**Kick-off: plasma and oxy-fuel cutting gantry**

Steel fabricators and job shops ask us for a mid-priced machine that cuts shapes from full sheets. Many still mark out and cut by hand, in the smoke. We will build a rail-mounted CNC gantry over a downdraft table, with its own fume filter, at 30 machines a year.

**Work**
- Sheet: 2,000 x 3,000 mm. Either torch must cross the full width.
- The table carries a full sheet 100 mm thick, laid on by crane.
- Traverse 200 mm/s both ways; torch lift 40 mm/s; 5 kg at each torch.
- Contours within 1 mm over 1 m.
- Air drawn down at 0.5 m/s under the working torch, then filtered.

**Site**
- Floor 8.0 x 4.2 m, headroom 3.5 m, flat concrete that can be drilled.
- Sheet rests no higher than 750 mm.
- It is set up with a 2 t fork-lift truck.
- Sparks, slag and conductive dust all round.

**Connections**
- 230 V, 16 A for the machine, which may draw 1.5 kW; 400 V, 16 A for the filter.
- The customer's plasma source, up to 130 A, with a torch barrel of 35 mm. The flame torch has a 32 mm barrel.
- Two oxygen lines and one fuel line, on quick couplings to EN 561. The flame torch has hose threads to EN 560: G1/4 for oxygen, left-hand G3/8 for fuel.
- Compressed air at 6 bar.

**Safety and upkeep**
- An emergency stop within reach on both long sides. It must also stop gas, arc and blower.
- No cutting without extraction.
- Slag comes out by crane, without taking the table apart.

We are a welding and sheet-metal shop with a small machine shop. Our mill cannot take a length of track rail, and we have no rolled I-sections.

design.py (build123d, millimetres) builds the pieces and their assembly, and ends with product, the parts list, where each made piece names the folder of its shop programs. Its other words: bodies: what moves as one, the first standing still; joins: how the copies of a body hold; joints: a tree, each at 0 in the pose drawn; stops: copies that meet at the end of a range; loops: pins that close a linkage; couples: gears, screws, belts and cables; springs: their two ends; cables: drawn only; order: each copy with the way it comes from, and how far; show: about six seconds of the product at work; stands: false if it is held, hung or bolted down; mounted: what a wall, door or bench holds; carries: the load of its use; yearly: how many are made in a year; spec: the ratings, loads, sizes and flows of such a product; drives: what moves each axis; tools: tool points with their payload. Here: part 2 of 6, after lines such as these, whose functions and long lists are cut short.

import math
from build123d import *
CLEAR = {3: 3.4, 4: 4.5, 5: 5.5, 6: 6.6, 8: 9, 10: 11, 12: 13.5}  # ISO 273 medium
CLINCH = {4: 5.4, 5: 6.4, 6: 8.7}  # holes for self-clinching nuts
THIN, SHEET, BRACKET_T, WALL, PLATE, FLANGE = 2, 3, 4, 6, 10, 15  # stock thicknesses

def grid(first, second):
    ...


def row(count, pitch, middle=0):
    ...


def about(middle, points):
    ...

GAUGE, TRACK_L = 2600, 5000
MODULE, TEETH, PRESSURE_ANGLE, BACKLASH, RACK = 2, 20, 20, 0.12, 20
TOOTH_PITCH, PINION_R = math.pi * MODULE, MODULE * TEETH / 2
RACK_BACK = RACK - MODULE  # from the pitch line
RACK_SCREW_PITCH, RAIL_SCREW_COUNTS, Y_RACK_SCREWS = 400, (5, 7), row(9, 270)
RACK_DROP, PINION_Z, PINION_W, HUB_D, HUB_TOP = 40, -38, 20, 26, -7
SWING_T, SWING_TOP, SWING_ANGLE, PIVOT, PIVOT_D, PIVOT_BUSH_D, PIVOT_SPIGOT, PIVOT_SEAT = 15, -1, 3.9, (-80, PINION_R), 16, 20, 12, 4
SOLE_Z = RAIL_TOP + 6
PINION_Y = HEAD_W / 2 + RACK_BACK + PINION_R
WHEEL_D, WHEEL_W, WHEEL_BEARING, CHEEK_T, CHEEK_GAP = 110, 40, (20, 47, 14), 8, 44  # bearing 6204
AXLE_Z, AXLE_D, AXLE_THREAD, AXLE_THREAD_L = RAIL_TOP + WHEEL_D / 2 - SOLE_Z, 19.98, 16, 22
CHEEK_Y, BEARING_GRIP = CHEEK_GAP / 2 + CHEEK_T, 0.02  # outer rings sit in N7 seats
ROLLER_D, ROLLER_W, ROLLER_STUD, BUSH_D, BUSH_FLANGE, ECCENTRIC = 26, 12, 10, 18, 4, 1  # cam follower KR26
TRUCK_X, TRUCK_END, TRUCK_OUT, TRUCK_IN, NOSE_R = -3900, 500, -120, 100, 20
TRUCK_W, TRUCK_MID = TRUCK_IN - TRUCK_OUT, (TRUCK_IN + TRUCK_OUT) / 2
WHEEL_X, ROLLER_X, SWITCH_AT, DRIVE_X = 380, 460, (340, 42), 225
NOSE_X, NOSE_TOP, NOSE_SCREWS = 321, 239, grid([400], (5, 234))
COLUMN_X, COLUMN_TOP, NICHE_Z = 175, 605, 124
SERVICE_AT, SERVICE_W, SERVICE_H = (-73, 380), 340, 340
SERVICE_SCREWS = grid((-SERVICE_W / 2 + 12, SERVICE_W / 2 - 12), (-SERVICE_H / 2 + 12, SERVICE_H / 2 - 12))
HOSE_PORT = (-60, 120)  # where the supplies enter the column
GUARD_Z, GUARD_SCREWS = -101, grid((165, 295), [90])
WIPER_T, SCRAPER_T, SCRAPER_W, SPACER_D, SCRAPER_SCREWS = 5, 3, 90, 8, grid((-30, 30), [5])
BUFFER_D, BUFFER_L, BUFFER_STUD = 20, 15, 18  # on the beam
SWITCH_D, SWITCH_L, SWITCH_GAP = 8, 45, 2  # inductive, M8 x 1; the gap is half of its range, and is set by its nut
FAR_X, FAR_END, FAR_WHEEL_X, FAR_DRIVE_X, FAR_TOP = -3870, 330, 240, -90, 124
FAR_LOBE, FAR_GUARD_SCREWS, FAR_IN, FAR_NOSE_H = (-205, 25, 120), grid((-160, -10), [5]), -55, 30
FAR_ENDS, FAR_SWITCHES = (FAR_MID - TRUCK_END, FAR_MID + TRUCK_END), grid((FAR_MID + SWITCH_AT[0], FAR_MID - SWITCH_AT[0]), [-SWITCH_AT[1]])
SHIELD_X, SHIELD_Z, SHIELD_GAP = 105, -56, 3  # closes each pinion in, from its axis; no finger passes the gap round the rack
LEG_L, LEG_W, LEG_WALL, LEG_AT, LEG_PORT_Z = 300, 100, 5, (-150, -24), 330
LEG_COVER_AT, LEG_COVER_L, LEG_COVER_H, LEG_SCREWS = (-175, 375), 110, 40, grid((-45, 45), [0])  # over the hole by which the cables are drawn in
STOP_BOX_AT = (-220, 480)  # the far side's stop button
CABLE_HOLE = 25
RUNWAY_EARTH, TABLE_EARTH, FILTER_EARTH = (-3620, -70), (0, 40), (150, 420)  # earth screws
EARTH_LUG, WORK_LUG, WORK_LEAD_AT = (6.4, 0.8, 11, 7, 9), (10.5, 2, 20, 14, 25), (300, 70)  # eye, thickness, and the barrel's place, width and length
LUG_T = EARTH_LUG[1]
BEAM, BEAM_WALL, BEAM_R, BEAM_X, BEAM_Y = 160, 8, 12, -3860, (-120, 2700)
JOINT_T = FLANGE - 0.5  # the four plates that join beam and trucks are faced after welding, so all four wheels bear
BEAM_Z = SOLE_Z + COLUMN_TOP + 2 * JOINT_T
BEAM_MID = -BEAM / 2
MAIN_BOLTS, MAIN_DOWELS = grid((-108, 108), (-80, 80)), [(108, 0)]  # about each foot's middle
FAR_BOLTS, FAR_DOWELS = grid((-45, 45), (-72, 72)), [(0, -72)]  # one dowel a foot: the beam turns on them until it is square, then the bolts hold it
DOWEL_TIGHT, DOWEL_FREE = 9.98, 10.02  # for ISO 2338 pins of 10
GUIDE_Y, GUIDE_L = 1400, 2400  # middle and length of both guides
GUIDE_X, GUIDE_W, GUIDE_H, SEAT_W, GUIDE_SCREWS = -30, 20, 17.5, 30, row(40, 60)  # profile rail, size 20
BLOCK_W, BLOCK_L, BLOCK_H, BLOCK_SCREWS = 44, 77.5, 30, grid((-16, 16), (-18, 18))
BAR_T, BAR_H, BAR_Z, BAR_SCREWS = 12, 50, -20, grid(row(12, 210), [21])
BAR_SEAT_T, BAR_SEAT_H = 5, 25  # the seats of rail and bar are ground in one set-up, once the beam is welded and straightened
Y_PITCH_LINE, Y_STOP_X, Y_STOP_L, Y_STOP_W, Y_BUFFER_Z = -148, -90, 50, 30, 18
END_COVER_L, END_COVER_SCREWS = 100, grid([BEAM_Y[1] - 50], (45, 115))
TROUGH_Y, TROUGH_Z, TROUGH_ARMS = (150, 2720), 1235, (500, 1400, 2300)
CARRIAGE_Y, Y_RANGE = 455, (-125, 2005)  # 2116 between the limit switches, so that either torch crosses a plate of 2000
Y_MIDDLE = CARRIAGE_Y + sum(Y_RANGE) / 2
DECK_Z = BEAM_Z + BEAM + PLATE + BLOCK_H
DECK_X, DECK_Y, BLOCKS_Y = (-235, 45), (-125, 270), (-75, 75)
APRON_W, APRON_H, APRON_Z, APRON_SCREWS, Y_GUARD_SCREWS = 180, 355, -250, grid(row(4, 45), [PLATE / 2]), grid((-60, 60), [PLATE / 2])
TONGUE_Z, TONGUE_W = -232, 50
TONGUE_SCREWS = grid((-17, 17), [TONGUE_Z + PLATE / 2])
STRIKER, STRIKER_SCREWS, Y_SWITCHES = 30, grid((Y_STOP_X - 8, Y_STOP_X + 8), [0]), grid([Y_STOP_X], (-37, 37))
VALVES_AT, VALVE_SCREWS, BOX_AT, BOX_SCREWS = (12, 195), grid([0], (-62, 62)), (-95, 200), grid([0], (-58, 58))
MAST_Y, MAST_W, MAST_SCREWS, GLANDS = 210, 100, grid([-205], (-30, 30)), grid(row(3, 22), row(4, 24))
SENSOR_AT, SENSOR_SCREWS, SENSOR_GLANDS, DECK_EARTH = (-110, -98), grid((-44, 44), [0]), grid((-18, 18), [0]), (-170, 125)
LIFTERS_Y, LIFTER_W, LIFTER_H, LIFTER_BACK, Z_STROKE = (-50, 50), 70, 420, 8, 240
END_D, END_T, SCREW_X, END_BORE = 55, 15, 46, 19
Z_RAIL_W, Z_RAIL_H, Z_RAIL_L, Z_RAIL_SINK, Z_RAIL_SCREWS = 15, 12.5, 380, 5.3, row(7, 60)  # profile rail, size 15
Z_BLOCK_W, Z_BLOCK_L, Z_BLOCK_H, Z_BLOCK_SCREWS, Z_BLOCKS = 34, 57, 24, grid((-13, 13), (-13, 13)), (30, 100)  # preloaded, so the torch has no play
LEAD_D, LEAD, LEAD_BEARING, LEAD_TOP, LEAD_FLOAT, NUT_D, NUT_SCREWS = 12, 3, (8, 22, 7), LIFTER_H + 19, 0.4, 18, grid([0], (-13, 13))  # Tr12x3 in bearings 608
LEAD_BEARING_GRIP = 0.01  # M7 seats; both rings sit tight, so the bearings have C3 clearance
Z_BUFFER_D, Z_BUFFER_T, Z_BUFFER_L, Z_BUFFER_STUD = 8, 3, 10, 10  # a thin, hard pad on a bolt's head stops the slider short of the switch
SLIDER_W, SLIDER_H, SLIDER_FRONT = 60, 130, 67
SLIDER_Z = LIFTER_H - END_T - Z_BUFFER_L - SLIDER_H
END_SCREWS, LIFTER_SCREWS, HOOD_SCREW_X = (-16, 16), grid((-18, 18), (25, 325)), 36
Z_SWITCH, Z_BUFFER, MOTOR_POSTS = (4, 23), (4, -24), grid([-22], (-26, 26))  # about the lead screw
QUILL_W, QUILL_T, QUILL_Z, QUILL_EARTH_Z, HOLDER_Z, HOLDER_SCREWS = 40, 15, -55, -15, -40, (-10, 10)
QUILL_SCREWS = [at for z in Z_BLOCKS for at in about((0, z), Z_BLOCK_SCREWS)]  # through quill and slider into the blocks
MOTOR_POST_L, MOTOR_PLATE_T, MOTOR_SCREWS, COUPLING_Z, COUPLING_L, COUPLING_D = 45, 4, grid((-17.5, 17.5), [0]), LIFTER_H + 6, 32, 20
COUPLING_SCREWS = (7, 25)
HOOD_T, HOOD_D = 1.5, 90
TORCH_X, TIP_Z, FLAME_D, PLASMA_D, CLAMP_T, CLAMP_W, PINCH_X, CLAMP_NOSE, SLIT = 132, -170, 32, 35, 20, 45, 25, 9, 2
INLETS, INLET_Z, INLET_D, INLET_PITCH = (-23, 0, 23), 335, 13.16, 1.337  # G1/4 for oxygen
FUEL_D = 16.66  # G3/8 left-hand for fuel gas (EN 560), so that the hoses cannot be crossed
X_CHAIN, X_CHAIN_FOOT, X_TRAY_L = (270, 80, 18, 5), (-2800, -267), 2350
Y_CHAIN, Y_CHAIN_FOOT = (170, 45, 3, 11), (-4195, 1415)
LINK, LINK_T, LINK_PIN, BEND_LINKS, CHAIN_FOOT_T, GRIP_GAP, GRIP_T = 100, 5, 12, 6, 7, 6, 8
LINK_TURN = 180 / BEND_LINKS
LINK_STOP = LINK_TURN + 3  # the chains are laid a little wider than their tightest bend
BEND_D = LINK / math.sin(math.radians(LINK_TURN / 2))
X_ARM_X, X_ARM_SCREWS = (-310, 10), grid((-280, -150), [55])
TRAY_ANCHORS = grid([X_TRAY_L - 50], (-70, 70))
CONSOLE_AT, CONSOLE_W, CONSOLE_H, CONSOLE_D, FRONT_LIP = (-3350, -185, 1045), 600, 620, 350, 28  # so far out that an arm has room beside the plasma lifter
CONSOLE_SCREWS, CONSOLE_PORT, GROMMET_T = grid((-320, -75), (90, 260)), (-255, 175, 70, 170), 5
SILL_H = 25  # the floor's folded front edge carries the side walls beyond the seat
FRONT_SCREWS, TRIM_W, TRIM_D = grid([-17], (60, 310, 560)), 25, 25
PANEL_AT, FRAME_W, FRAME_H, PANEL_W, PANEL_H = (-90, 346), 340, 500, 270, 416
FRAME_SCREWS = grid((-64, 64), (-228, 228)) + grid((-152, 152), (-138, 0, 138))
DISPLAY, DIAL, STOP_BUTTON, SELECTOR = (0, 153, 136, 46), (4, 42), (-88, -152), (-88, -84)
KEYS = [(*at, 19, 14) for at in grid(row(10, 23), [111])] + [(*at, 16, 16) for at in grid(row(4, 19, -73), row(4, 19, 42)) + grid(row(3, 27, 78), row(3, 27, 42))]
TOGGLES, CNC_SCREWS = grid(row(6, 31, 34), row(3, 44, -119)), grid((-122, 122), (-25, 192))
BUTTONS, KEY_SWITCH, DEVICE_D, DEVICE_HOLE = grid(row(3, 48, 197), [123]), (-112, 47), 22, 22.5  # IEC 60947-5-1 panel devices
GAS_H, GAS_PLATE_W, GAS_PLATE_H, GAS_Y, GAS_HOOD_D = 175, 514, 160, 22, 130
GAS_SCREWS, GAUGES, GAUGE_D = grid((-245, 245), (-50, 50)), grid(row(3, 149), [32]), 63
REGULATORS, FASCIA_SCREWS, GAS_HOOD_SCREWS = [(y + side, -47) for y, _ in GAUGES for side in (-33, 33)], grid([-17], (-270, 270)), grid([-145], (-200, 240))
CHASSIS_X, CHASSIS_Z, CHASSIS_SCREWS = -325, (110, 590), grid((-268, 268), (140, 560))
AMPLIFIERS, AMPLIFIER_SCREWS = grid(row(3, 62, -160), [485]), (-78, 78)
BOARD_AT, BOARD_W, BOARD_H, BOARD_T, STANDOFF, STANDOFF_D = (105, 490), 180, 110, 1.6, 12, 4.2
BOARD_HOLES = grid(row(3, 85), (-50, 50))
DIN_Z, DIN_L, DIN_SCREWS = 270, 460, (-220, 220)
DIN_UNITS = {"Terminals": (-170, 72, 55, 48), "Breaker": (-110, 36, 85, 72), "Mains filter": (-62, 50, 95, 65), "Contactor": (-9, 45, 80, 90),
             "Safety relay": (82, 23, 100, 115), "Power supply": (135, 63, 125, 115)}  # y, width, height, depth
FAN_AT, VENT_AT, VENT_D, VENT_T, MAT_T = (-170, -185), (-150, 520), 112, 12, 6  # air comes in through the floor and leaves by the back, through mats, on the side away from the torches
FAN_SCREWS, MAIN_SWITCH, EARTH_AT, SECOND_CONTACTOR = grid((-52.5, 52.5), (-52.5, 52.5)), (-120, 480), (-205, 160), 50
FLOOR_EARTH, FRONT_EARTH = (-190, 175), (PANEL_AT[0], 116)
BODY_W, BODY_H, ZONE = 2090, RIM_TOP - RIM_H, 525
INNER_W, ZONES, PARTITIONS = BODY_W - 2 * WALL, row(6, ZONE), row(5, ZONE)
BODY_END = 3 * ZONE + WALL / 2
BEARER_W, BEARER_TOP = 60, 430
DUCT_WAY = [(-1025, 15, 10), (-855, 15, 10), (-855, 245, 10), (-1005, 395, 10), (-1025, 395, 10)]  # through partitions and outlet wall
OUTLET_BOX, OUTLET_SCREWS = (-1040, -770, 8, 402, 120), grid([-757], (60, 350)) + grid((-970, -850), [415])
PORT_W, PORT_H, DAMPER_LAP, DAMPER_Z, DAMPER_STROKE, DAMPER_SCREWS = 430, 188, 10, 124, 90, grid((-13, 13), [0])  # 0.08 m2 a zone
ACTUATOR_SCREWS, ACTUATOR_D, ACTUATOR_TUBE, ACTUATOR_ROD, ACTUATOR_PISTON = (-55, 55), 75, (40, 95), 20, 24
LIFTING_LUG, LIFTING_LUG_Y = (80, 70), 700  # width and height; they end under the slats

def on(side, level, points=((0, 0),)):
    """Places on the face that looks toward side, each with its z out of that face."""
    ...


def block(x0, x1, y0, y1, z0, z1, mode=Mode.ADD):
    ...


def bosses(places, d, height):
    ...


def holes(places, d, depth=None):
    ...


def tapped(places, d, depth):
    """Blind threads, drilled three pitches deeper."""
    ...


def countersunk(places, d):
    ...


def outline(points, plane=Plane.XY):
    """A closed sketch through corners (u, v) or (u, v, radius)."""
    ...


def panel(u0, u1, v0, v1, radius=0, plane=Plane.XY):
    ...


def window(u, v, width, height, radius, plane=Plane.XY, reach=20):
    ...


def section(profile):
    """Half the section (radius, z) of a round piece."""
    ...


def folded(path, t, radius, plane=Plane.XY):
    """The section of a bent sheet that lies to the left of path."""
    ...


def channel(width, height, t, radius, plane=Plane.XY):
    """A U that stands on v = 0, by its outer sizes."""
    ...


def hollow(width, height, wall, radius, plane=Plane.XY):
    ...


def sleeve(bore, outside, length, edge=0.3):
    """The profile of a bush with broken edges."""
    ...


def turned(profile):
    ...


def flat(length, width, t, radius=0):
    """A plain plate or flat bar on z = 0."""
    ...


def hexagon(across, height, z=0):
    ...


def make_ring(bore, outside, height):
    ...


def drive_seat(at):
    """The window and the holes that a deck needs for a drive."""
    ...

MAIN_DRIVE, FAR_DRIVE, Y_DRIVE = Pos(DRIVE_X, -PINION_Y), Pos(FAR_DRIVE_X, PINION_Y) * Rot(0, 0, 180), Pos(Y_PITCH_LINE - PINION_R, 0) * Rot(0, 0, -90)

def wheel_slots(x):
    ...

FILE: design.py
def make_drive_guard():
    y, x = TRUCK_OUT - THIN, TRUCK_END + THIN
    with BuildPart() as part:
        extrude(folded([(DRIVE_X - SHIELD_X - THIN, y), (x, y), (x, -55)], THIN, NOSE_R, Plane.XY.offset(GUARD_Z)), NICHE_Z - GUARD_Z)
        extrude(panel(NOSE_X - 1, x + 20, -1, NICHE_Z + 20, 3, Plane.XZ), 2 * TRUCK_W, mode=Mode.SUBTRACT)
        holes(on("-Y", y, GUARD_SCREWS), CLEAR[5], WALL)
    return part.part


def make_pinion_shield():
    near, rack = TRUCK_OUT + PINION_Y, PINION_R - MODULE - SHIELD_GAP
    with BuildPart() as part:  # about the drive's origin; welded into its guard
        extrude(channel(2 * SHIELD_X, SWING_TOP - SHIELD_Z, THIN, THIN, Plane((0, near, SHIELD_Z), (-1, 0, 0), (0, 1, 0))), PINION_R + RACK_BACK - THIN - near)
        block(-2 * SHIELD_X, 2 * SHIELD_X, rack, PINION_Y, -RACK_DROP - SHIELD_GAP, RACK - RACK_DROP + SHIELD_GAP, Mode.SUBTRACT)
    return part.part


def make_service_cover():
    with BuildPart() as part:
        extrude(panel(-SERVICE_W / 2, SERVICE_W / 2, -SERVICE_H / 2, SERVICE_H / 2, 8), THIN)
        holes(on("+Z", THIN, SERVICE_SCREWS), CLEAR[5])
    return part.part


# Leg and far truck
FAR_FOOT = (BEAM_X + BEAM_MID - FAR_X, LEG_AT[1])


def make_far_sole():
    (x0, x1, y), (rear, front), half = FAR_LOBE, FAR_ENDS, SCRAPER_W / 2
    with BuildPart() as part:
        extrude(outline([(rear, FAR_IN, 2), (front, FAR_IN, 2), (front, half, 2), (x1, half), (x1, y, 10), (x0, y, 10), (x0, half), (rear, half, 2)]), PLATE)
        wheel_slots(FAR_WHEEL_X)
        drive_seat(FAR_DRIVE)
        holes(on("+Z", PLATE, FAR_SWITCHES), SWITCH_D)
        tapped(on("+X", front, SCRAPER_SCREWS) + on("-X", rear, SCRAPER_SCREWS) + on("+Y", y, FAR_GUARD_SCREWS), 5, 10)
    return part.part


def make_far_cheek():
    (rear, front), top = FAR_ENDS, FAR_TOP - PLATE
    with BuildPart() as part:
        extrude(outline([(rear, PLATE), (front, PLATE), (front, FAR_NOSE_H), (FAR_END, top), (-FAR_END, top), (rear, FAR_NOSE_H)], Plane.XZ), CHEEK_T / 2, both=True)
        holes(on("+Y", 0, grid((-FAR_WHEEL_X, FAR_WHEEL_X), [AXLE_Z])), WHEEL_BEARING[0])
    return part.part


def make_far_end():
    return flat(FAR_TOP - 2 * PLATE, CHEEK_GAP, WALL)


def make_far_top():
    y = LEG_AT[1] - LEG_W / 2 - WALL
    with BuildPart() as part:
        extrude(outline([(-FAR_END, y, 5), (10, y, 5), (70, -CHEEK_Y, 10), (FAR_END, -CHEEK_Y), (FAR_END, CHEEK_Y), (-FAR_END, CHEEK_Y)]), -PLATE)
    return part.part


def make_leg():
    with BuildPart() as part:
        extrude(hollow(LEG_L, LEG_W, LEG_WALL, 2 * LEG_WALL), COLUMN_TOP - FAR_TOP)
        holes(on("+Y", LEG_W / 2, [(FAR_FOOT[0] - LEG_AT[0], LEG_PORT_Z - FAR_TOP)]), CABLE_HOLE, PLATE)
        holes(on("-Y", -LEG_W / 2, about((-LEG_AT[0], -FAR_TOP), [LEG_COVER_AT])), CABLE_HOLE, PLATE)
        for side, y, at in (("-Y", -LEG_W / 2, LEG_COVER_AT), ("+Y", LEG_W / 2, STOP_BOX_AT)):
            holes(on(side, y, about((at[0] - LEG_AT[0], at[1] - FAR_TOP), LEG_SCREWS)), 5, PLATE)
    return part.part


def make_leg_cover():
    with BuildPart() as part:
        extrude(panel(-LEG_COVER_L / 2, LEG_COVER_L / 2, -LEG_COVER_H / 2, LEG_COVER_H / 2, 8), THIN)
        holes(on("+Z", THIN, LEG_SCREWS), CLEAR[5])
    return part.part


def make_stop_box():
    with BuildPart() as part:
        extrude(panel(-53, 53, -12, 12, 4), THIN)
        extrude(panel(-36, 36, -36, 36, 6), 55)
        revolve(section([(0, 55), (14.5, 55), (14.5, 65), (10, 67), (10, 73), (20, 75), (20, 87, 8), (0, 87)]), Axis.Z)
        bosses(on("+Y", 36, [(0, 25)]), 15, 10)  # gland
        holes(on("+Z", THIN, LEG_SCREWS), CLEAR[5])
    return part.part


def make_leg_grommet():
    r = CABLE_HOLE / 2
    return turned([(9, -LEG_WALL - 2), (r, -LEG_WALL - 2), (r + 0.8, -LEG_WALL), (r, -LEG_WALL), (r, 0), (r + 4, 0), (r + 3, 3), (9, 3)])


def make_leg_head(t=JOINT_T):
    x0, half = LEG_AT[0] - FAR_FOOT[0] - LEG_L / 2 - WALL, LEG_W / 2 + WALL
    with BuildPart() as part:
        extrude(outline([(x0, -half, 5), (-78, -half, 8), (-78, -90, 5), (78, -90, 5), (78, 90, 5), (-78, 90, 5), (-78, half, 8), (x0, half, 5)]), t)
        holes(on("+Z", t, FAR_BOLTS), CLEAR[12])
        holes(on("+Z", t, FAR_DOWELS), DOWEL_TIGHT)
        Hole(20)
    return part.part


def make_far_guard():
    x0, x1, y = FAR_LOBE
    with BuildPart() as part:
        extrude(folded([(x1 + THIN, 52), (x1 + THIN, y + THIN), (x0 - THIN, y + THIN), (x0 - THIN, 52)], THIN, 10, Plane.XY.offset(-60)), 75)
        holes(on("+Y", y, FAR_GUARD_SCREWS), CLEAR[5], WALL)
    return part.part


# Beam
Y_RACK_X = Y_PITCH_LINE + RACK / 2
Y_STOPS = [CARRIAGE_Y + end + way * (STRIKER / 2 + BUFFER_L) for end, way in zip(Y_RANGE, (-1, 1))]
FEET_Y = (TRUCK_MID, GAUGE + LEG_AT[1])


def make_beam():
    with BuildPart() as part:
        extrude(hollow(BEAM, BEAM, BEAM_WALL, BEAM_R, Plane((BEAM_MID, BEAM_Y[0], BEAM / 2), (1, 0, 0), (0, 1, 0))), BEAM_Y[1] - BEAM_Y[0])
        holes(on("+Z", BEAM, about((0, Y_MIDDLE), grid([Y_RACK_X], Y_RACK_SCREWS))), 5, PLATE)
        holes(on("+X", 0, about((GUIDE_Y, 0), BAR_SCREWS)), 6, PLATE)
        holes(on("+X", 0, END_COVER_SCREWS), 5, PLATE)
        holes(on("-Z", 0, grid([BEAM_MID], FEET_Y)), CABLE_HOLE, PLATE)
    return part.part


def beam_foot(length, width, t, bolts, d, dowels):
    with BuildPart() as part:
        extrude(panel(-length / 2, length / 2, -width / 2, width / 2, 5), -t)
        holes(on("+Z", 0, bolts), d)
        holes(on("+Z", 0, dowels), DOWEL_FREE)
        Hole(20)
    return part.part


def make_main_foot(t=JOINT_T):
    return beam_foot(260, TRUCK_W, t, MAIN_BOLTS, CLEAR[12], MAIN_DOWELS)


def make_far_foot(t=JOINT_T):
    return beam_foot(BEAM - 2 * BEAM_R, 180, t, FAR_BOLTS, 12, FAR_DOWELS)


def make_beam_cap():
    return flat(BEAM - 4, BEAM - 4, WALL, BEAM_R - 2)


def make_beam_end_cover():
    y = BEAM_Y[1] + 2 * THIN
    with BuildPart() as part:
        extrude(folded([(THIN, y - END_COVER_L), (THIN, y), (-BEAM - THIN, y), (-BEAM - THIN, y - END_COVER_L)], THIN, THIN, Plane.XY.offset(THIN)), BEAM - 2 * THIN)
        holes(on("+X", THIN, END_COVER_SCREWS), CLEAR[5], WALL)
    return part.part


def make_guide_seat():
    with BuildPart() as part:
        block(-SEAT_W / 2, SEAT_W / 2, -GUIDE_L / 2, GUIDE_L / 2, 0, PLATE)
        holes(on("+Z", PLATE, grid([0], GUIDE_SCREWS)), 5)
    return part.part


def guide_outline(play):
    half = [(GUIDE_W / 2 + play, -play), (GUIDE_W / 2 + play, 6), (GUIDE_W / 2 - 2.5 + play, 8.5), (GUIDE_W / 2 - 2.5 + play, 11), (GUIDE_W / 2 + play, 13.5), (GUIDE_W / 2 + play, GUIDE_H + play)]
    return outline(half + [(-x, z) for x, z in half[::-1]], Plane.XZ)


def make_profile_rail():
    with BuildPart() as part:
        extrude(guide_outline(0), GUIDE_L / 2, both=True)
        with Locations(*on("+Z", GUIDE_H, grid([0], GUIDE_SCREWS))):
            CounterBoreHole(3, 4.75, 8.5)
    return part.part


def make_guide_block():
    with BuildPart() as part:
        block(-BLOCK_W / 2, BLOCK_W / 2, -25, 25, 4.6, BLOCK_H)
        block(1 - BLOCK_W / 2, BLOCK_W / 2 - 1, -BLOCK_L / 2, BLOCK_L / 2, 4.6, BLOCK_H - 1)  # end caps with wipers
        bosses(on("+Y", BLOCK_L / 2, [(0, 24)]), 6, 8)  # grease nipple
        extrude(guide_outline(0.03), BLOCK_L, both=True, mode=Mode.SUBTRACT)
        holes(on("+Z", BLOCK_H, BLOCK_SCREWS), 5, 7)
    return part.part


def make_bar_seat():
    with BuildPart() as part:
        block(0, BAR_SEAT_T, -GUIDE_L / 2, GUIDE_L / 2, BEAM_R, BEAM_R + BAR_SEAT_H)
        holes(on("+X", BAR_SEAT_T, BAR_SCREWS), CLEAR[6])
    return part.part


def make_guide_bar():
    with BuildPart() as part:
        block(0, BAR_T, -GUIDE_L / 2, GUIDE_L / 2, BAR_Z, BAR_Z + BAR_H)
        holes(on("+X", BAR_T, BAR_SCREWS), CLEAR[6])
    return part.part


def make_y_stop():
    with BuildPart() as part:  # also the cam of a limit switch
        block(-Y_STOP_W / 2, Y_STOP_W / 2, -Y_STOP_L, 0, 0, Y_STOP_W)
        tapped(on("+Y", 0, [(0, Y_BUFFER_Z)]), 6, BUFFER_STUD + 2)
    return part.part


def make_trough_arm():
    reach, z = BEAM_X - BEAM - Y_CHAIN_FOOT[0] + Y_CHAIN[0] / 2, TROUGH_Z - BEAM_Z
    with BuildPart() as part:
        extrude(outline([(0, z), (-reach, z), (-reach, z - 25, 5), (0, z - 90)], Plane.XZ), WALL / 2, both=True)
    return part.part


def chain_screws(chain):
    return grid([LINK / 2], (28 - chain[0] / 2, chain[0] / 2 - 28))


def make_y_trough():
    with BuildPart() as part:
        extrude(channel(Y_CHAIN[0] + 16, 40, SHEET, SHEET, Plane.YZ.offset(TROUGH_Y[0] - Y_CHAIN_FOOT[1])), TROUGH_Y[1] - TROUGH_Y[0])
        holes(on("+Z", SHEET, chain_screws(Y_CHAIN)), CLEAR[6])
    return part.part


def make_x_tray():
    with BuildPart() as part:
        extrude(channel(X_CHAIN[0] + 16, 45, SHEET, SHEET, Plane.YZ), X_TRAY_L)
        holes(on("+Z", SHEET, chain_screws(X_CHAIN) + TRAY_ANCHORS), CLEAR[6])
    return part.part


def make_floor_anchor(grip):
    with BuildPart() as part:  # the length in the floor is left off
        bosses(on("+Z", -grip), 6, grip)
        bosses(on("+Z", 0), 13, 3)
    return part.part


def make_chain_link(chain, foot=False):
    """Pins at the origin, eyes one pitch along x. The foot is the link that is screwed down."""
    y, height = chain[0] / 2, chain[1]
    inner = y - 2 * LINK_T - 0.5
    with BuildPart() as part:
        for x, face in ((LINK / 4, y - LINK_T), (3 * LINK / 4, inner)):
            with BuildSketch(Plane.XZ.offset(face)):
                with Locations((x, 0)):
                    SlotCenterToCenter(LINK / 2, height)
            extrude(amount=LINK_T)
        block(LINK / 2, LINK, -y, LINK_T - y, -height, height, Mode.SUBTRACT)
        block(0, LINK / 2, -inner, LINK_T - y, -height, height, Mode.SUBTRACT)
        block(LINK / 2 - 6, LINK / 2 + 6, -y, 2 - inner, -height / 2, height / 2)
        bosses(on("+Y", -y), LINK_PIN, 2 * LINK_T)
        holes(on("-Y", -inner, [(LINK, 0)]), LINK_PIN + 0.8)
        bosses(on("+Y", -y, [(height / 3, 0)]), height / 8, 2 * LINK_T)  # a stud in an arc slot stops each hinge at straight and at full bend
        with BuildSketch(Plane.XZ.offset(inner)):
            SlotArc(Edge.make_circle(height / 3, Plane((LINK, 0, 0)), 0, LINK_STOP), height / 8 + 0.1)
        extrude(amount=LINK_T, mode=Mode.SUBTRACT)
        for z in (-height / 2, height / 2 - 4):  # a frame of two cross bars, below and above
            block(18, LINK - 18, 1 - inner, 0, z, z + 4)
            block(38, LINK - 38, 10 - inner, 0, z, z + 4, Mode.SUBTRACT)
        mirror(about=Plane.XZ)
        if foot:
            block(18, LINK - 18, 1 - inner, inner - 1, -height / 2, CHAIN_FOOT_T - height / 2)
            holes(on("+Z", 0, chain_screws(chain)), CLEAR[6])
    return part.part


def make_chain_grip(chain):
    """The moving end's bracket, its top on z = 0. Its two pins stand in the last link's eyes."""
    y, eye = chain[0] / 2, -GRIP_T - GRIP_GAP - chain[1] / 2
    with BuildPart() as part:
        extrude(panel(-LINK_PIN, LINK - 10, -y - 4, y + 4), eye - LINK_PIN)
        block(-LINK, LINK, -y - 0.1, y + 0.1, -GRIP_T, -LINK, Mode.SUBTRACT)
        bosses(on("+Y", -y - 1, [(0, eye)]) + on("-Y", y + 1, [(0, eye)]), LINK_PIN, 2 * LINK_T + 1)
        holes(on("+Z", 0, chain_screws(chain)), 6)
    return part.part


def chain_bends(chain, travel=0):
    """The angle at each pin, once the moving end has gone so far toward the bend."""
    start = chain[2] + travel / 2 / LINK
    return [LINK_TURN * max(0, min(k + 0.5, start + BEND_LINKS) - max(k - 0.5, start)) for k in range(1, sum(chain[2:]) + BEND_LINKS)]


def chain_links(chain, tray_at):
    places = [tray_at * Pos(0, 0, SHEET + chain[1] / 2)]
    for angle in chain_bends(chain):
        places.append(places[-1] * Pos(LINK, 0, 0) * Rot(0, -angle, 0))
    return places


def chain_grip(chain, tray_at):
    return tray_at * Pos((chain[2] - chain[3]) * LINK, 0, SHEET + BEND_D + chain[1] + GRIP_GAP + GRIP_T)


X_CHAIN_AT, Y_CHAIN_AT = Pos(*X_CHAIN_FOOT) * Rot(0, 0, 180), Pos(*Y_CHAIN_FOOT, TROUGH_Z) * Rot(0, 0, 90)
X_GRIP, Y_GRIP = chain_grip(X_CHAIN, X_CHAIN_AT), chain_grip(Y_CHAIN, Y_CHAIN_AT)
X_ARM_HOLES = [(X_GRIP.position.X - TRUCK_X - x, X_CHAIN_FOOT[1] + y) for x, y in chain_screws(X_CHAIN)]


def make_x_chain_arm():
    z = X_GRIP.position.Z - SOLE_Z
    with BuildPart() as part:
        extrude(folded([(X_CHAIN_FOOT[1] - X_CHAIN[0] / 2, z), (TRUCK_OUT, z), (TRUCK_OUT, 78)], BRACKET_T, BRACKET_T, Plane.YZ.offset(X_ARM_X[0])), X_ARM_X[1] - X_ARM_X[0])
        window(HOSE_PORT[0] - 15, X_CHAIN_FOOT[1], 140, 210, 20, Plane.XY.offset(z))
        holes(on("+Z", z, X_ARM_HOLES), CLEAR[6], WALL)
        holes(on("-Y", TRUCK_OUT, X_ARM_SCREWS), CLEAR[6], WALL)
    return part.part


# Torch carriage
Y_ROLLERS_X = (BAR_SEAT_T + BAR_T + ROLLER_D / 2, BAR_SEAT_T - ROLLER_D / 2)
DECK_BLOCK_SCREWS = [at for y in BLOCKS_Y for at in about((GUIDE_X, y), BLOCK_SCREWS)]
DECK_SCREWS = about(VALVES_AT, VALVE_SCREWS) + about(BOX_AT, BOX_SCREWS) + about(SENSOR_AT, SENSOR_SCREWS)
MAST_TOP = Y_GRIP.position.Z + WALL - DECK_Z
MAST_HOLES = [(Y_CHAIN_FOOT[0] - BEAM_X + x, MAST_Y) for _, x in chain_screws(Y_CHAIN)]


def make_carriage_deck():
    with BuildPart() as part:
        extrude(panel(*DECK_X, *DECK_Y, 5), PLATE)
        drive_seat(Y_DRIVE)
        holes(on("+Z", PLATE, DECK_BLOCK_SCREWS + STRIKER_SCREWS), CLEAR[5])
        holes(on("+Z", PLATE, Y_SWITCHES), SWITCH_D)
        holes(on("+Z", PLATE, DECK_SCREWS), 5)
        holes(on("+Z", PLATE, about((0, MAST_Y), MAST_SCREWS) + [DECK_EARTH]), 6)
        tapped(on("+X", DECK_X[1], APRON_SCREWS), 5, 12)
        tapped(on("-X", DECK_X[0], Y_GUARD_SCREWS), 5, 10)
    return part.part


def make_carriage_apron():
    with BuildPart() as part:
        extrude(panel(-APRON_W / 2, APRON_W / 2, APRON_Z, APRON_Z + APRON_H, 5, Plane.YZ), PLATE)
        window(0, -110, 100, 150, 20, Plane.YZ)
        countersunk(on("+X", PLATE, APRON_SCREWS + TONGUE_SCREWS), 5)
        holes(on("+X", PLATE, [at for y in LIFTERS_Y for at in about((y, APRON_Z), LIFTER_SCREWS)]), CLEAR[6])
    return part.part


def make_roller_tongue():
    with BuildPart() as part:
        extrude(outline([(-25, -15, 8), (DECK_X[1], -TONGUE_W / 2), (DECK_X[1], TONGUE_W / 2), (-25, 15, 8)], Plane.XY.offset(TONGUE_Z)), PLATE)
        holes(on("+Z", TONGUE_Z, [(Y_ROLLERS_X[0], 0), (Y_ROLLERS_X[1], ECCENTRIC)]), BUSH_D)
        tapped(on("+X", DECK_X[1], TONGUE_SCREWS), 5, 12)
    return part.part


def make_striker():
    with BuildPart() as part:  # meets the buffers
        block(Y_STOP_X - STRIKER / 2, Y_STOP_X + STRIKER / 2, -STRIKER / 2, STRIKER / 2, -STRIKER, 0)
        tapped(on("+Z", 0, STRIKER_SCREWS), 5, 12)
    return part.part


def make_y_guard():
    x, beam, rack, y = DECK_X[0] - THIN, -BEAM - SHIELD_GAP, Y_PITCH_LINE - MODULE - SHIELD_GAP, SHIELD_X
    with BuildPart() as part:
        extrude(folded([(Y_PITCH_LINE + RACK, y), (x, y), (x, -y), (Y_PITCH_LINE + RACK, -y)], THIN, THIN, Plane.XY.offset(SWING_TOP)), SHIELD_Z + 3 * THIN - SWING_TOP)
        extrude(folded([(x, PLATE), (x, SHIELD_Z), (beam, SHIELD_Z)], THIN, THIN, Plane.XZ), y - 2 * THIN, both=True)
        block(beam, 0, -2 * y, 2 * y, SHIELD_Z, SHIELD_GAP - RACK_DROP, Mode.SUBTRACT)
        block(rack, 0, -2 * y, 2 * y, SHIELD_Z, RACK - RACK_DROP + SHIELD_GAP, Mode.SUBTRACT)
        holes(on("-X", x, Y_GUARD_SCREWS), CLEAR[5], WALL)
    return part.part


def make_chain_mast():
    x = DECK_X[0] + WALL
    with BuildPart() as part:
        extrude(folded([(x + 46, PLATE + WALL), (x, PLATE + WALL), (x, MAST_TOP), (Y_CHAIN_FOOT[0] - BEAM_X - Y_CHAIN[0] / 2, MAST_TOP)], WALL, WALL, Plane.XZ.offset(-MAST_Y)), MAST_W / 2, both=True)
        holes(on("+Z", PLATE, about((0, MAST_Y), MAST_SCREWS)) + on("+Z", MAST_TOP, MAST_HOLES), CLEAR[6], PLATE)
    return part.part


VALVES = row(3, 36)


def make_valve_block():
    with BuildPart() as part:
        block(-18, 18, -70, 70, 0, 6)
        block(-18, 18, -54, 54, 0, 34)
        bosses(on("+Z", 34, grid([0], VALVES)), 30, 42)  # coils
        for y, d in zip(VALVES, (FUEL_D, INLET_D, INLET_D)):
            bosses(on("+X", -30, [(y, 18)]), d, 60)
        holes(on("+Z", 6, VALVE_SCREWS), CLEAR[5])
    return part.part


def make_junction_box():
    with BuildPart() as part:
        extrude(panel(-20, 20, -66, 66, 5), 6)
        extrude(panel(-36, 36, -50, 50, 6), 62)
        bosses(on("+Z", 62, GLANDS) + on("-X", -36, [(0, 30)]) + on("+X", 36, [(0, 30)]), 15, 10)
        holes(on("+Z", 6, BOX_SCREWS), CLEAR[5])
    return part.part


def make_plate_sensor():
    with BuildPart() as part:
        extrude(panel(-52, 52, -10, 10, 5), 6)
        extrude(panel(-35, 35, -18, 18, 4), 28)
        bosses(on("+Z", 28, SENSOR_GLANDS), 12, 10)
        holes(on("+Z", 6, SENSOR_SCREWS), CLEAR[5])
    return part.part


# Lifters and torches
END_Z = (END_T / 2, LIFTER_H - END_T / 2)


def make_lifter_back():
    with BuildPart() as part:
        extrude(panel(-LIFTER_W / 2, LIFTER_W / 2, 0, LIFTER_H, 2, Plane.YZ), LIFTER_BACK)
        countersunk(on("-X", 0, grid(END_SCREWS, END_Z)), 5)
        holes(on("-X", 0, LIFTER_SCREWS), 6)
        holes(on("+X", LIFTER_BACK, about((0, LIFTER_H / 2), grid([0], Z_RAIL_SCREWS))), 4)
    return part.part


def make_lifter_end():
    """On z = 0 about the lead screw, seats upward; the top one is turned over."""
    back = LIFTER_BACK - SCREW_X
    with BuildPart() as part:
        block(back, back + END_D, -LIFTER_W / 2, LIFTER_W / 2, 0, END_T)
        Hole(END_BORE / 2)
        holes(on("+Z", END_T), LEAD_BEARING[1] - LEAD_BEARING_GRIP, LEAD_BEARING[2])
        holes(on("+Z", END_T, MOTOR_POSTS), 6)
        holes(on("+Z", END_T, [Z_BUFFER]), 4)
        holes(on("+Z", END_T, [Z_SWITCH]), SWITCH_D)
        tapped(on("-X", back, grid(END_SCREWS, END_Z[:1])), 5, 10)
        tapped([at for side, way in (("+Y", 1), ("-Y", -1)) for at in on(side, way * LIFTER_W / 2, [(HOOD_SCREW_X - SCREW_X, END_Z[0])])], 4, 8)
    return part.part


def z_guide_outline(play):
    x, y = Z_RAIL_H + play, Z_RAIL_W / 2 + play
    half = [(-play, y), (5, y), (7, y - 2), (8.5, y - 2), (10.5, y), (x, y)]
    return outline(half + [(u, -v) for u, v in half[::-1]])


def make_z_rail():
    with BuildPart() as part:
        extrude(z_guide_outline(0), Z_RAIL_L / 2, both=True)
        with Locations(*on("+X", Z_RAIL_H, grid([0], Z_RAIL_SCREWS))):
            CounterBoreHole(CLEAR[4] / 2, 3.75, Z_RAIL_SINK)
    return part.part


def make_z_block():
    with BuildPart() as part:
        block(4.5, Z_BLOCK_H, -Z_BLOCK_W / 2, Z_BLOCK_W / 2, -20, 20)
        block(4.5, Z_BLOCK_H - 1, 1 - Z_BLOCK_W / 2, Z_BLOCK_W / 2 - 1, -Z_BLOCK_L / 2, Z_BLOCK_L / 2)  # end caps with wipers
        extrude(z_guide_outline(0.005), Z_BLOCK_L, both=True, mode=Mode.SUBTRACT)  # its preloaded balls are left off
        holes(on("+X", Z_BLOCK_H, Z_BLOCK_SCREWS), 4, 6)
    return part.part


def make_z_buffer_bolt():
    with BuildPart() as part:
        hexagon(Z_BUFFER_D, Z_BUFFER_L - Z_BUFFER_T)
        bosses(on("-Z", 0), 4, Z_BUFFER_STUD)
    return part.part


def make_z_buffer():
    return turned([(0, -Z_BUFFER_T), (Z_BUFFER_D / 2, -Z_BUFFER_T), (Z_BUFFER_D / 2, 0, 0.5), (0, 0)])


def make_slider():
    with BuildPart() as part:
        block(LIFTER_BACK + Z_BLOCK_H - SCREW_X, SLIDER_FRONT - SCREW_X, -SLIDER_W / 2, SLIDER_W / 2, 0, SLIDER_H)
        Hole(NUT_D / 2)
        tapped(on("-Z", 0, NUT_SCREWS), 4, 9)
        holes(on("+X", SLIDER_FRONT - SCREW_X, QUILL_SCREWS), CLEAR[4])
    return part.part


def make_lead_screw():
    r, top = (LEAD_BEARING[0] + 0.008) / 2, LIFTER_H - END_T - LEAD_FLOAT  # m5 journals; the load stands on the lower bearing
    with BuildPart() as part:  # the thread is left plain
        revolve(section([(0, 4), (r, 4), (r, END_T), (LEAD_D / 2, END_T), (LEAD_D / 2, top), (r, top), (r, LEAD_TOP), (0, LEAD_TOP)]), Axis.Z)
        block(r - 0.5, r, -r, r, COUPLING_Z, LEAD_TOP, Mode.SUBTRACT)
    return part.part


def make_lead_nut():
    with BuildPart() as part:
        bosses(on("+Z", 0), NUT_D - 0.03, 25)
        extrude(panel(-10, 10, -18, 18, 6), -5)
        Hole(LEAD_D / 2 + 0.05)
        holes(on("+Z", 0, NUT_SCREWS), CLEAR[4])
    return part.part


def make_quill():
    with BuildPart() as part:
        block(0, QUILL_T, -QUILL_W / 2, QUILL_W / 2, QUILL_Z, SLIDER_Z + SLIDER_H)
        holes(on("+X", QUILL_T, about((0, SLIDER_Z), QUILL_SCREWS)), CLEAR[4])
        tapped(on("-Y", -QUILL_W / 2, [(QUILL_T / 2, QUILL_EARTH_Z)]), 6, 13)
        holes(on("+X", QUILL_T, grid(HOLDER_SCREWS, [HOLDER_Z])), CLEAR[6])
    return part.part


MOTOR_POST, COUPLING = sleeve(CLEAR[6], 12, MOTOR_POST_L), sleeve(LEAD_BEARING[0] + 0.03, COUPLING_D, COUPLING_L, 0.4)
MOTOR_Z = LIFTER_H + MOTOR_POST_L + MOTOR_PLATE_T


def make_motor_post():
    return turned(MOTOR_POST)


def make_coupling():
    with BuildPart() as part:
        revolve(section(COUPLING), Axis.Z)
        holes(on("+X", COUPLING_D / 2, grid([0], COUPLING_SCREWS)), 4, COUPLING_D / 2)
    return part.part


def make_motor_plate():
    with BuildPart() as part:
        extrude(panel(-32, 26, -LIFTER_W / 2, LIFTER_W / 2, 8), -MOTOR_PLATE_T)
        Hole(11)
        holes(on("+Z", 0, MOTOR_POSTS), CLEAR[6])
        holes(on("+Z", 0, MOTOR_SCREWS), CLEAR[4])
    return part.part


def make_lifter_motor():
    with BuildPart() as part:
        revolve(section([(4.03, -2), (10.95, -2), (10.95, 0), (21, 0), (21, 34), (20, 34), (20, 118, 2), (16, 118), (16, 134, 3), (0, 134), (0, 30), (12, 30), (12, 8), (4.03, 8)]), Axis.Z)
        holes(on("-Z", 0, MOTOR_SCREWS), 4, 8)
    return part.part


def make_lifter_motor_shaft():
    with BuildPart() as part:
        revolve(section([(0, -25), (4, -25), (4, 8.05), (11.5, 8.05), (11.5, 29.95), (0, 29.95)]), Axis.Z)
        block(3.5, 4, -4, 4, -25, -10, Mode.SUBTRACT)
    return part.part


def make_lifter_hood():
    y = LIFTER_W / 2 + HOOD_T
    with BuildPart() as part:
        extrude(folded([(LIFTER_BACK, -y), (HOOD_D, -y), (HOOD_D, y), (LIFTER_BACK, y)], HOOD_T, THIN), LIFTER_H)
        holes(on("+Y", 0, grid([HOOD_SCREW_X], END_Z)), CLEAR[4])
    return part.part


HOLDER_BACK = SLIDER_FRONT + QUILL_T - TORCH_X


def make_torch_clamp():
    y, nose = CLAMP_W / 2, PINCH_X + CLAMP_NOSE
    with BuildPart() as part:
        extrude(panel(HOLDER_BACK, nose, -y, y), CLAMP_T / 2, both=True)
        Hole(FLAME_D / 2)
        holes(on("+Y", y, [(PINCH_X, 0)]), 6)
        holes(on("+Y", y, [(PINCH_X, 0)]), CLEAR[6], y)
        block(0, nose, -SLIT / 2, SLIT / 2, -CLAMP_T, CLAMP_T, Mode.SUBTRACT)
        tapped(on("-X", HOLDER_BACK, grid(HOLDER_SCREWS, [0])), 6, 12)
    return part.part


def make_breakaway_holder():
    with BuildPart() as part:
        block(HOLDER_BACK, HOLDER_BACK + 12, -22, 22, -16, 22)
        bosses(on("+X", HOLDER_BACK + 12), 44, 14)  # magnet plates
        with Locations((0, 0, 0)):
            Cylinder(27, 30)
        Hole(PLASMA_D / 2)
        block(0, 30, -1, 1, -20, 20, Mode.SUBTRACT)
        holes(on("-X", HOLDER_BACK, grid(HOLDER_SCREWS, [0])), 6, 12)
    return part.part


def make_plasma_torch():
    r = PLASMA_D / 2
    return turned([(0, 0), (4, 0), (12, 14), (15, 24), (15, 52), (r, 55), (r, 330), (12, 342), (12, 385), (0, 385)])


def make_flame_torch():
    r = FLAME_D / 2
    with BuildPart() as part:
        revolve(section([(0, 0), (3.5, 0), (8, 24), (12, 26), (12, 44), (r - 0.02, 48), (r - 0.02, 290), (0, 290)]), Axis.Z)
        extrude(panel(-18, 18, -33, 33, 8, Plane.XY.offset(290)), INLET_Z - 290)
        for y, d in zip(INLETS, (FUEL_D, INLET_D, INLET_D)):
            bosses(on("+Z", INLET_Z, [(0, y)]), d, 10)
        bosses(on("+X", 18, grid(INLETS, [312])), 8, 10)
        bosses(on("+X", 26, grid(INLETS, [312])), 20, 9)  # needle valves
    return part.part


def make_flashback_arrestor(d=INLET_D):
    r = round(d / 2) + 3
    return turned([(d / 2, 0), (r, 0), (r, 14), (r + 0.5, 16), (r + 0.5, 56), (6, 60), (6, 72), (0, 72), (0, 11), (d / 2, 11)])


def make_ohmic_cap():
    with BuildPart() as part:  # it grips the torch's shield, and its tab takes the sensing lead
        revolve(section([(15, 30), (17, 30), (17, 42), (15, 42)]), Axis.Z)
        block(16, 30, -3, 3, 40, 42)
    return part.part


def make_igniter():
    with BuildPart() as part:  # with the capacitive ring
        bosses(on("+Z", 58), 46, 18)
        block(-8, 8, -42, 42, 60, 74)
        bosses(on("+Z", 12, [(0, -32)]), 6, 50)
        bosses(on("+Z", 22, [(0, 34)]), 11, 70)
        revolve(section([(24, 10), (35, 10), (35, 13), (24, 13)]), Axis.Z)
        Hole(FLAME_D / 2 - 0.02)
        block(0, 30, -1, 1, 50, 80, Mode.SUBTRACT)
    return part.part


# Console and gas panel
SHELL_Y, SHELL_FRONT = CONSOLE_W / 2 - THIN, -4.5
GROMMET_HOLES = grid((-16, 16), row(6, 26)) + grid([0], (0, -52, -26, 26, 52, 78, -78))
GROMMET_CABLES = (9, 7, 7, 7, 9, 4, 7, 7, 7, 7, 5, 4, 7, 7, 7, 5, 5, 4, 4)  # each hole closes round its cable
GAS_AT = (GAS_Y, CONSOLE_H + GAS_H / 2)

def make_console_shell():
    with BuildPart() as part:
        extrude(folded([(SHELL_FRONT, SHELL_Y), (-CONSOLE_D, SHELL_Y), (-CONSOLE_D, -SHELL_Y), (SHELL_FRONT, -SHELL_Y)], THIN, THIN), CONSOLE_H)
        holes(on("+Y", 0, FRONT_SCREWS), CLINCH[4])
        holes(on("-X", -CONSOLE_D, CHASSIS_SCREWS), CLEAR[6], WALL)
        holes(on("-X", -CONSOLE_D, [VENT_AT]), VENT_D, WALL)
        holes(on("-X", -CONSOLE_D, about(VENT_AT, FAN_SCREWS)), CLINCH[4], WALL)
        holes(on("+Y", SHELL_Y, [MAIN_SWITCH]), DEVICE_HOLE, WALL)
    return part.part


def console_plate(front=SHELL_FRONT):
    back, y = THIN - CONSOLE_D, SHELL_Y - THIN
    extrude(outline([(back, -y, THIN + 1), (front, -y), (front, y), (back, y, THIN + 1)]), SHEET)


def make_console_floor():
    sill = SHELL_FRONT - SILL_H
    with BuildPart() as part:
        console_plate(sill)
        extrude(folded([(sill, 0), (SHELL_FRONT, 0), (SHELL_FRONT, SILL_H)], SHEET, SHEET, Plane.XZ), SHELL_Y - THIN, both=True)
        window(*CONSOLE_PORT, 10)
        holes(on("+Z", SHEET, CONSOLE_SCREWS), CLEAR[8])
        holes(on("+Z", SHEET, [FLOOR_EARTH]), CLEAR[6])
        holes(on("+Z", SHEET, [FAN_AT]), VENT_D)
        holes(on("+Z", SHEET, about(FAN_AT, FAN_SCREWS)), CLEAR[4])
    return part.part


def make_console_roof():
    with BuildPart() as part:
        console_plate()
        holes(on("+Z", SHEET, FASCIA_SCREWS + GAS_HOOD_SCREWS), CLINCH[5])
    return part.part


def make_cable_grommet():
    with BuildPart() as part:
        extrude(panel(-48, 48, -100, 100, 10), GROMMET_T)
        for place, d in zip(on("+Z", 0, GROMMET_HOLES), GROMMET_CABLES):
            holes([place], d)
    return part.part


def console_face(z0, z1):
    y = CONSOLE_W / 2
    extrude(folded([(-FRONT_LIP, -y), (0, -y), (0, y), (-FRONT_LIP, y)], THIN, THIN, Plane.XY.offset(z0)), z1 - z0)


def make_console_front():
    with BuildPart() as part:
        console_face(0, CONSOLE_H - 0.5)
        window(*PANEL_AT, PANEL_W + 10, PANEL_H + 10, 5, Plane.YZ)
        holes(on("+X", 0, about(PANEL_AT, FRAME_SCREWS)), CLINCH[4])
        holes(on("+X", 0, [FRONT_EARTH]), 6)  # under the panel's frame
        holes(on("+X", 0, BUTTONS + [KEY_SWITCH]), DEVICE_HOLE)
        holes(on("+Y", 0, FRONT_SCREWS), CLEAR[4])
    return part.part


def make_console_trim():
    with BuildPart() as part:
        block(FRONT_SCREWS[0][0] - TRIM_D / 2, FRONT_SCREWS[0][0] + TRIM_D / 2, 0, TRIM_W, 0, CONSOLE_H + GAS_H)
        holes(on("+Y", 0, FRONT_SCREWS), CLEAR[4])
    return part.part


def make_panel_frame():
    with BuildPart() as part:
        extrude(panel(-FRAME_W / 2, FRAME_W / 2, -FRAME_H / 2, FRAME_H / 2, 3), SHEET)
        window(0, 0, PANEL_W, PANEL_H, 3)
        holes(on("+Z", 0, FRAME_SCREWS), CLEAR[4])
    return part.part


def make_panel_plate():
    with BuildPart() as part:
        with BuildSketch():
            RectangleRounded(FRAME_W - 2, FRAME_H - 2, 3)
            for u, v, width, height in KEYS + [DISPLAY]:
                with Locations((u, v)):
                    Rectangle(width + 0.6, height + 0.6, mode=Mode.SUBTRACT)
        extrude(amount=THIN)
        holes(on("+Z", 0, FRAME_SCREWS + CNC_SCREWS), CLEAR[4])
        holes(on("+Z", 0, TOGGLES), 9.5)
        holes(on("+Z", 0, [DIAL]), 29)
        holes(on("+Z", 0, [STOP_BUTTON, SELECTOR]), DEVICE_HOLE)
    return part.part


def make_cnc():
    with BuildPart() as part:
        extrude(outline([(-130, -45), (-60, -45), (-60, -190), (130, -190), (130, 200), (-130, 200)], Plane.XY.offset(-1)), -70)
        bosses(on("+Z", -1, CNC_SCREWS), 10, 1)
        with Locations(*[(0, v, -74) for v in row(5, 60, 20)]):  # sockets
            Box(54, 14, 6)
        holes(on("+Z", 0, CNC_SCREWS), 4, 9)
    return part.part


def make_cnc_display():
    u, v, width, height = DISPLAY
    with BuildPart() as part:
        block(u - width / 2, u + width / 2, v - height / 2, v + height / 2, -1, THIN + 0.5)
    return part.part


def make_cnc_keys():
    with BuildPart() as part:
        block(-115, 115, 0, 122, -1, 0)
        for size in {key[2:] for key in KEYS}:
            with Locations(*[(*key[:2], 2) for key in KEYS if key[2:] == size]):
                Box(*size, 4)
        bosses(on("+Z", 0, [DIAL]), 28, 16)
    return part.part


def make_cnc_toggles():
    with BuildPart() as part:
        block(-55, 122, -175, -62, -1, 0)
        bosses(on("+Z", 0, TOGGLES), 9, 6)
        bosses(on("+Z", 0, TOGGLES), 4.5, 20)
    return part.part


def device(head):
    """A 22 mm panel device, the panel's face at z = 0."""
    revolve(section([(0, -45), (10, -45), (10, -16), (DEVICE_D / 2, -16), (DEVICE_D / 2, 0), *head]), Axis.Z)


def make_push_button():
    with BuildPart() as part:
        device([(14.5, 0), (14.5, 9, 2), (11, 9), (11, 12, 1.5), (0, 12)])
    return part.part


def make_stop_button():
    with BuildPart() as part:
        device([(14.5, 0), (14.5, 10), (10, 12), (10, 18), (20, 20), (20, 32, 8), (0, 32)])
    return part.part


def make_turn_switch(reach, height):
    with BuildPart() as part:
        device([(14.5, 0), (14.5, 9, 2), (0, 9)])
        extrude(panel(-3, 3, -reach, reach, 2, Plane.XY.offset(9)), height)
    return part.part


AMPLIFIER_HOLES, DIN_HOLES = [(y, z + v) for y, z in AMPLIFIERS for v in AMPLIFIER_SCREWS], grid(DIN_SCREWS, [DIN_Z])


def make_chassis():
    x, foot = CHASSIS_X, THIN + SHEET - CONSOLE_D
    with BuildPart() as part:
        extrude(folded([(foot, -286), (foot, -246), (x, -246), (x, 246), (foot, 246), (foot, 286)], SHEET, SHEET, Plane.XY.offset(CHASSIS_Z[0])), CHASSIS_Z[1] - CHASSIS_Z[0])
        holes(on("+X", x, CHASSIS_SCREWS + [EARTH_AT]), CLINCH[6])
        holes(on("+X", x, AMPLIFIER_HOLES + DIN_HOLES), CLINCH[4])
        holes(on("+X", x, about(BOARD_AT, BOARD_HOLES)), STANDOFF_D)
    return part.part


def make_amplifier():
    with BuildPart() as part:
        block(-22, 22, -85, 85, 0, 4)
        block(-22, 22, -70, 70, 0, 130)
        with Locations(*[(x, 0, 60) for x in (14, 19)]):  # fins
            Box(3, 140, 100, mode=Mode.SUBTRACT)
        with Locations(*[(-6, v, 135) for v in row(4, 34)]):  # plugs
            Box(14, 24, 10)
        holes(on("+Z", 4, grid([0], AMPLIFIER_SCREWS)), CLEAR[4])
    return part.part


def make_interface_board():
    with BuildPart() as part:
        extrude(panel(-BOARD_W / 2, BOARD_W / 2, -BOARD_H / 2, BOARD_H / 2, 3), BOARD_T)
        holes(on("+Z", 0, BOARD_HOLES), 3.2)
    return part.part


def make_din_rail():
    half = [(13.5, 0), (13.5, 6.5), (17.5, 6.5), (17.5, 7.5), (12.5, 7.5), (12.5, 1)]  # EN 60715, 35 x 7.5
    with BuildPart() as part:
        extrude(outline(half + [(-u, v) for u, v in half[::-1]], Plane.YZ), DIN_L / 2, both=True)
        holes(on("+Z", 0, grid(DIN_SCREWS, [0])), CLEAR[4])
    return part.part


def make_din_unit(name):
    _, width, height, depth = DIN_UNITS[name]
    half = [(16.9, 4.5), (16.9, 6.5), (17.5, 6.5), (17.5, 7.5)]
    body = [(height / 2, 4.5), (height / 2, 0.75 * depth), (0.3 * height, 0.75 * depth), (0.3 * height, depth)]
    with BuildPart() as part:
        extrude(outline(half[::-1] + body + [(-u, v) for u, v in body[::-1] + half], Plane.YZ), width / 2, both=True)
    return part.part


def make_cabinet_fan():
    with BuildPart() as part:
        extrude(panel(-60, 60, -60, 60, 5), 38)
        Hole(56)
        bosses(on("+Z", 2), 48, 36)
        with Locations((0, 0, 36)):
            with PolarLocations(40, 4):
                Box(36, 5, 4)
        with Locations((0, 0, 16)):
            with PolarLocations(38, 7):
                Box(32, 2, 26, rotation=(45, 0, 0))
        holes(on("+Z", 0, FAN_SCREWS), 4)
    return part.part


def make_cabinet_filter():
    with BuildPart() as part:
        extrude(panel(-75, 75, -75, 75, 6), VENT_T)
        Hole(VENT_D / 2)
        with Locations(*[(0, y, (VENT_T + MAT_T) / 2) for y in row(11, 9)]):  # louvres
            Box(VENT_D + 4, 1.5, 6, rotation=(45, 0, 0))
        holes(on("+Z", VENT_T, FAN_SCREWS), CLEAR[4])
    return part.part


def make_filter_mat():
    return turned([(0, 0), (VENT_D / 2, 0), (VENT_D / 2, MAT_T), (0, MAT_T)])


def make_gas_fascia():
    with BuildPart() as part:
        console_face(CONSOLE_H + 2 * THIN, CONSOLE_H + GAS_H)
        extrude(folded([(-FRONT_LIP, CONSOLE_H), (0, CONSOLE_H), (0, CONSOLE_H + 10)], THIN, THIN, Plane.XZ), CONSOLE_W / 2 - 2 * THIN, both=True)
        window(*GAS_AT, GAS_PLATE_W - 44, GAS_PLATE_H - 14, 5, Plane.YZ)
        holes(on("+X", 0, about(GAS_AT, GAS_SCREWS)), CLINCH[4])
        holes(on("+Z", CONSOLE_H, FASCIA_SCREWS), CLEAR[5], WALL)
    return part.part


def make_gas_plate():
    with BuildPart() as part:
        extrude(panel(-GAS_PLATE_W / 2, GAS_PLATE_W / 2, -GAS_PLATE_H / 2, GAS_PLATE_H / 2, 3), THIN)
        holes(on("+Z", 0, GAS_SCREWS), CLEAR[4])
        holes(on("+Z", 0, GAUGES), GAUGE_D + 0.6)
        holes(on("+Z", 0, REGULATORS), DEVICE_HOLE)
    return part.part


def make_gas_hood():
    top, foot = CONSOLE_H + GAS_H - THIN, CONSOLE_H + THIN
    with BuildPart() as part:  # open at both ends, so that no gas gathers
        extrude(folded([(-SHEET, top), (-GAS_HOOD_D, top), (-GAS_HOOD_D, foot), (-GAS_HOOD_D - 30, foot)], THIN, THIN, Plane.XZ.offset(-GAS_Y)), 245, both=True)
        window(GAS_Y, GAS_AT[1] + REGULATORS[0][1] + 5, 420, 44, 15, Plane.YZ.offset(-GAS_HOOD_D), WALL)
        holes(on("+Z", foot, GAS_HOOD_SCREWS), CLEAR[5], WALL)
    return part.part


def make_gauge():
    with BuildPart() as part:
        extrude(panel(-44, 44, -40, 40, 4), 8)
        bosses(on("-Z", 0), GAUGE_D, 30)
        bosses(on("-Z", -30), INLET_D, 14)
        holes(on("+Z", 8), 60, 4)
    return part.part


def make_gauge_scale():
    with BuildPart() as part:  # ring with its ticks, hub and pointer
        with BuildSketch(Plane.XY.offset(4)):
            Circle(27)
            Circle(25, mode=Mode.SUBTRACT)
            with PolarLocations(23.5, 11, -45, 297):
                Rectangle(5, 1.2)
            Circle(6)
            with Locations((-9, -9)):
                Rectangle(25, 2, rotation=45)
        extrude(amount=1)
    return part.part


GAUGE_PORT = 16


def make_gas_valve(d=INLET_D):
    """Gas comes in at the back, and leaves by the tail at the side."""
    with BuildPart() as part:
        revolve(section([(0, -72), (d / 2, -72), (d / 2, -60), (20, -60), (20, -THIN), (DEVICE_D / 2, -THIN), (DEVICE_D / 2, 10), (4, 10), (4, 26), (0, 26)]), Axis.Z)
        bosses(on("+X", 0, [(0, -45)]), 8, 28)
    return part.part


def make_regulator(d=INLET_D):
    """Gas comes in by the tail at the side, and leaves at the back, beside the gauge's tail."""
    with BuildPart() as part:
        add(make_gas_valve(d), rotation=(0, 0, 180))
        bosses(on("-Z", -60, [(0, GAUGE_PORT)]), 5, 8)
    return part.part


def make_hose_union(d=INLET_D):
    r = round(d / 2) + 3
    return turned([(d / 2, 0), (r, 0), (r, 14), (4, 14), (4, 24), (0, 24), (0, 10), (d / 2, 10)])


def make_regulator_knob():
    with BuildPart() as part:
        revolve(section([(3.98, 12), (17, 12), (15, 38, 3), (0, 38), (0, 26), (3.98, 26)]), Axis.Z)
        with Locations((0, 0, 30)):
            with PolarLocations(18, 6):
                Cylinder(4, 24, mode=Mode.SUBTRACT)
    return part.part


def make_lug(eye, t, x, barrel, length):
    with BuildPart() as part:
        bosses(on("+Z", 0), round(1.9 * eye), t)
        block(0, x, 0.5 - barrel / 2, barrel / 2 - 0.5, 0, t)
        bosses(on("+Z", 0, [(x, 0)]), barrel, length)
        Hole(eye / 2)
    return part.part


def make_earth_washer():
    return make_ring(6.4, 11, LUG_T)


def make_floor_plug(d, length):
    return turned([(0, 0), (0.3 * d, 0), (d / 2, 0.3 * length), (d / 2, 0.7 * length), (0.42 * d, 0.7 * length), (0.42 * d, length), (0, length)])


# Table
def side_wall(near):
    with BuildPart() as part:
        extrude(panel(0, BODY_END, 0, BODY_H, 0, Plane.XZ), WALL / 2, both=True)
        if near:
            holes(on("+Y", 0, grid(ZONES[3:], [DAMPER_Z])), ACTUATOR_TUBE[0] + 1)
            holes(on("+Y", 0, [(x + u, DAMPER_Z) for x in ZONES[3:] for u in ACTUATOR_SCREWS]), 5)
    return part.part


def make_near_wall():
    return side_wall(True)


def make_far_wall():
    return side_wall(False)


def end_wall(outlet):
    with BuildPart() as part:
        extrude(panel(-INNER_W / 2, INNER_W / 2, 0, BODY_H, 0, Plane.YZ), WALL / 2, both=True)
        if outlet:
            extrude(outline(DUCT_WAY, Plane.YZ), WALL, both=True, mode=Mode.SUBTRACT)
            holes(on("+X", 0, OUTLET_SCREWS + [TABLE_EARTH]), 6)
            holes(on("+X", 0, [WORK_LEAD_AT]), CLEAR[10])  # its faces are kept bare of paint
    return part.part


def make_front_wall():
    return end_wall(False)


def make_outlet_wall():
    return end_wall(True)


FLOOR_L = 2 * (BODY_END - WALL) / 3


def make_table_floor():
    return flat(FLOOR_L, INNER_W, SHEET)


def make_partition():
    with BuildPart() as part:
        extrude(panel(-INNER_W / 2, INNER_W / 2, SHEET, BEARER_TOP - PLATE, 0, Plane.YZ), WALL / 2, both=True)
        extrude(outline(DUCT_WAY, Plane.YZ), WALL, both=True, mode=Mode.SUBTRACT)
    return part.part


def make_bearer():
    return flat(BEARER_W, INNER_W, PLATE)


def make_lifting_lug():
    width, height = LIFTING_LUG
    with BuildPart() as part:  # for the slings that set the bare table down
        extrude(outline([(-width / 2, 0), (width / 2, 0), (width / 2, height, 25), (-width / 2, height, 25)], Plane.YZ), FLANGE / 2, both=True)
        holes(on("+X", 0, [(0, 40)]), 30)
    return part.part
